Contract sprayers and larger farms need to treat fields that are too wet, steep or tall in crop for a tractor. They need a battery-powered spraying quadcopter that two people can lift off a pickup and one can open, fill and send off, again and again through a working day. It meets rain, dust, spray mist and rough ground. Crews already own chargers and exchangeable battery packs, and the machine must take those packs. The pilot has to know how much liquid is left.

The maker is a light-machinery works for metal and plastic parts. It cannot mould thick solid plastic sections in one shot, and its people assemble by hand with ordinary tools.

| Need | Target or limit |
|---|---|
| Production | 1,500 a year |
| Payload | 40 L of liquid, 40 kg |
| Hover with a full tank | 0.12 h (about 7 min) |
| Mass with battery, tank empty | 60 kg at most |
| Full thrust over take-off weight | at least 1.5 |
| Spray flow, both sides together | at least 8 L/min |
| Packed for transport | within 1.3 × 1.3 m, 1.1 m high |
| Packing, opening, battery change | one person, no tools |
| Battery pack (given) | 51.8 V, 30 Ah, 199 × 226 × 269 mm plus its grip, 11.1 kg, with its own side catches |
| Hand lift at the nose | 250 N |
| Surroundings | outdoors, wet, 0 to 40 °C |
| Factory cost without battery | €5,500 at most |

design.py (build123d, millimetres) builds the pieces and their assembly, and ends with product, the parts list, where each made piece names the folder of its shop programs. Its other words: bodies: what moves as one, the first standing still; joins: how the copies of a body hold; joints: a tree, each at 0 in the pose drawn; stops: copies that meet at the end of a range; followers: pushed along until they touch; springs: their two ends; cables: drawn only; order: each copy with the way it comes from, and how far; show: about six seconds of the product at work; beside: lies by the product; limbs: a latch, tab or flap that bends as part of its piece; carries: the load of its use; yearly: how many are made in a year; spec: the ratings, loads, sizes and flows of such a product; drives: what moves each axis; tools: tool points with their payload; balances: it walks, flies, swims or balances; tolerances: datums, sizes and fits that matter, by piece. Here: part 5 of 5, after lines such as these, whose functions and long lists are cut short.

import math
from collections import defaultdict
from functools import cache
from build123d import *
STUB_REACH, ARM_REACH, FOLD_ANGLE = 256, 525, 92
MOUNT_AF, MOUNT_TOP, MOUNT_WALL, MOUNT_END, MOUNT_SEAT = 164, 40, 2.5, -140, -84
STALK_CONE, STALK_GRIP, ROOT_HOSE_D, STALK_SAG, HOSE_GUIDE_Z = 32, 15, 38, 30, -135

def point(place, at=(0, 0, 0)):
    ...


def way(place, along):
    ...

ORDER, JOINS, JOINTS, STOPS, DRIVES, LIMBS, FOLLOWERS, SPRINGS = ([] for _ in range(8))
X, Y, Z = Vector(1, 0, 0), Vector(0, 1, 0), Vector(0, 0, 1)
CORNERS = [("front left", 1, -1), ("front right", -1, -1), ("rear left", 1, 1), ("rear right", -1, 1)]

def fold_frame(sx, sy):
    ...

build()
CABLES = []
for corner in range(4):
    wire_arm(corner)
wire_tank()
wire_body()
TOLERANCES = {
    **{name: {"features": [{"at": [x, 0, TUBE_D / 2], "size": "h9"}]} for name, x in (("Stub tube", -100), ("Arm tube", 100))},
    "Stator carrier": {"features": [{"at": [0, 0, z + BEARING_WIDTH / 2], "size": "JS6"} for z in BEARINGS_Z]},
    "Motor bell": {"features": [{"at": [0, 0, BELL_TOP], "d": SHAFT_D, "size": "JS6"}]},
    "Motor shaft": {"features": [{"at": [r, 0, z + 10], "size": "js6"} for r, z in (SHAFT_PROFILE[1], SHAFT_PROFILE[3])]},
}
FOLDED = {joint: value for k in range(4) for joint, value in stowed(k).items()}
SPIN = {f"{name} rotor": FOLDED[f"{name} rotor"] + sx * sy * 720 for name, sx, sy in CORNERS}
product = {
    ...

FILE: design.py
    # Rails:
    #   51.8 V, 220 A hovering, 530 A for seconds, 640 A at the drives' peak: battery (its BMS switches, precharges and cuts off) - socket - two 50 mm2 leads - main terminals -
    #     bus bars in the sealed power box - arm terminals - a 10 mm2 pair, plugged at both ends, to each speed controller.
    #   51.8 V, 13 A: bus bars - 20 A fuse on the plus bar - power board - one fuse each for two pumps, two atomizers, the flight controller and the converter.
    #   12 V, 1 A: converter on the power board, for valves, headlamps, flowmeter and weighing box; 3.3 V from it for the board's controller.
    #   12 V from the flight controller for radio, radars and camera; 12 V from each speed controller for its arm lamp.
    # Rotor motors: three 10 mm2 silicone phase leads (75 A hovering, 163 A peak) from the controller in the mount, commanded by one signal cable from the flight controller; sensorless, no brake.
    # Pumps and atomizers: own drivers, supply and PWM in one cable from the power board. Valves and headlamps: its MOSFETs. Level probe: its input.
    # Plugs on the power board, one kind for each pin-out: JST VH 3 pumps, VH 4 flight controller, VH 5 atomizers; XH 2 headlamps, XH 3 level probe, XH 4 flowmeter and weighing box.
    #   The panel sockets on their leads are ordered with one key code for each of these six kinds.
    # CAN: battery socket and power board to the flight controller; flowmeter and weighing box to the power board.
    # Stop: the remote control's motor stop through radio and flight controller, and the battery's button, which opens the main rail.
    "cables": CABLES,
    "order": ORDER,  # each loom is plugged into its arm on the bench before the guard goes on, fed through the stub as the arm is pinned, and plugged in before the canopy closes
    "tolerances": TOLERANCES,
    "show": [
        {"light": True, "seconds": 0.3},
        {"move": {**SPIN, "rear left atomizer": 1080, "rear right atomizer": -1080, "left pump": 720, "right pump": 720}, "seconds": 2, "steady": True},
        *({"move": {joint: value for joint, value in FOLDED.items() if part in joint}, "seconds": 0.3} for part in ("lever", "rod", "blade")),
        {"move": {**{f"{name} arm": FOLD_ANGLE for name, _, _ in CORNERS}, "rear left stalk": STALK_SAG, "rear right stalk": STALK_SAG}, "seconds": 1.6},
    ],
    "spec": {"grams": 48400,
             "volts": 51.8, "watts": 11700, "run_hours": 0.12, "use": "aircraft, outdoor, wet", "celsius": [0, 40],
             "loads": [{"on": "Motor mount-1", "newtons": 402, "way": way(fold_frame(1, -1), Z), "at": point(fold_frame(1, -1), (ARM_REACH, 0, MOUNT_TOP))},
                       {"on": "Handle-1", "newtons": 250, "way": [0, 0, 1]}]},
}
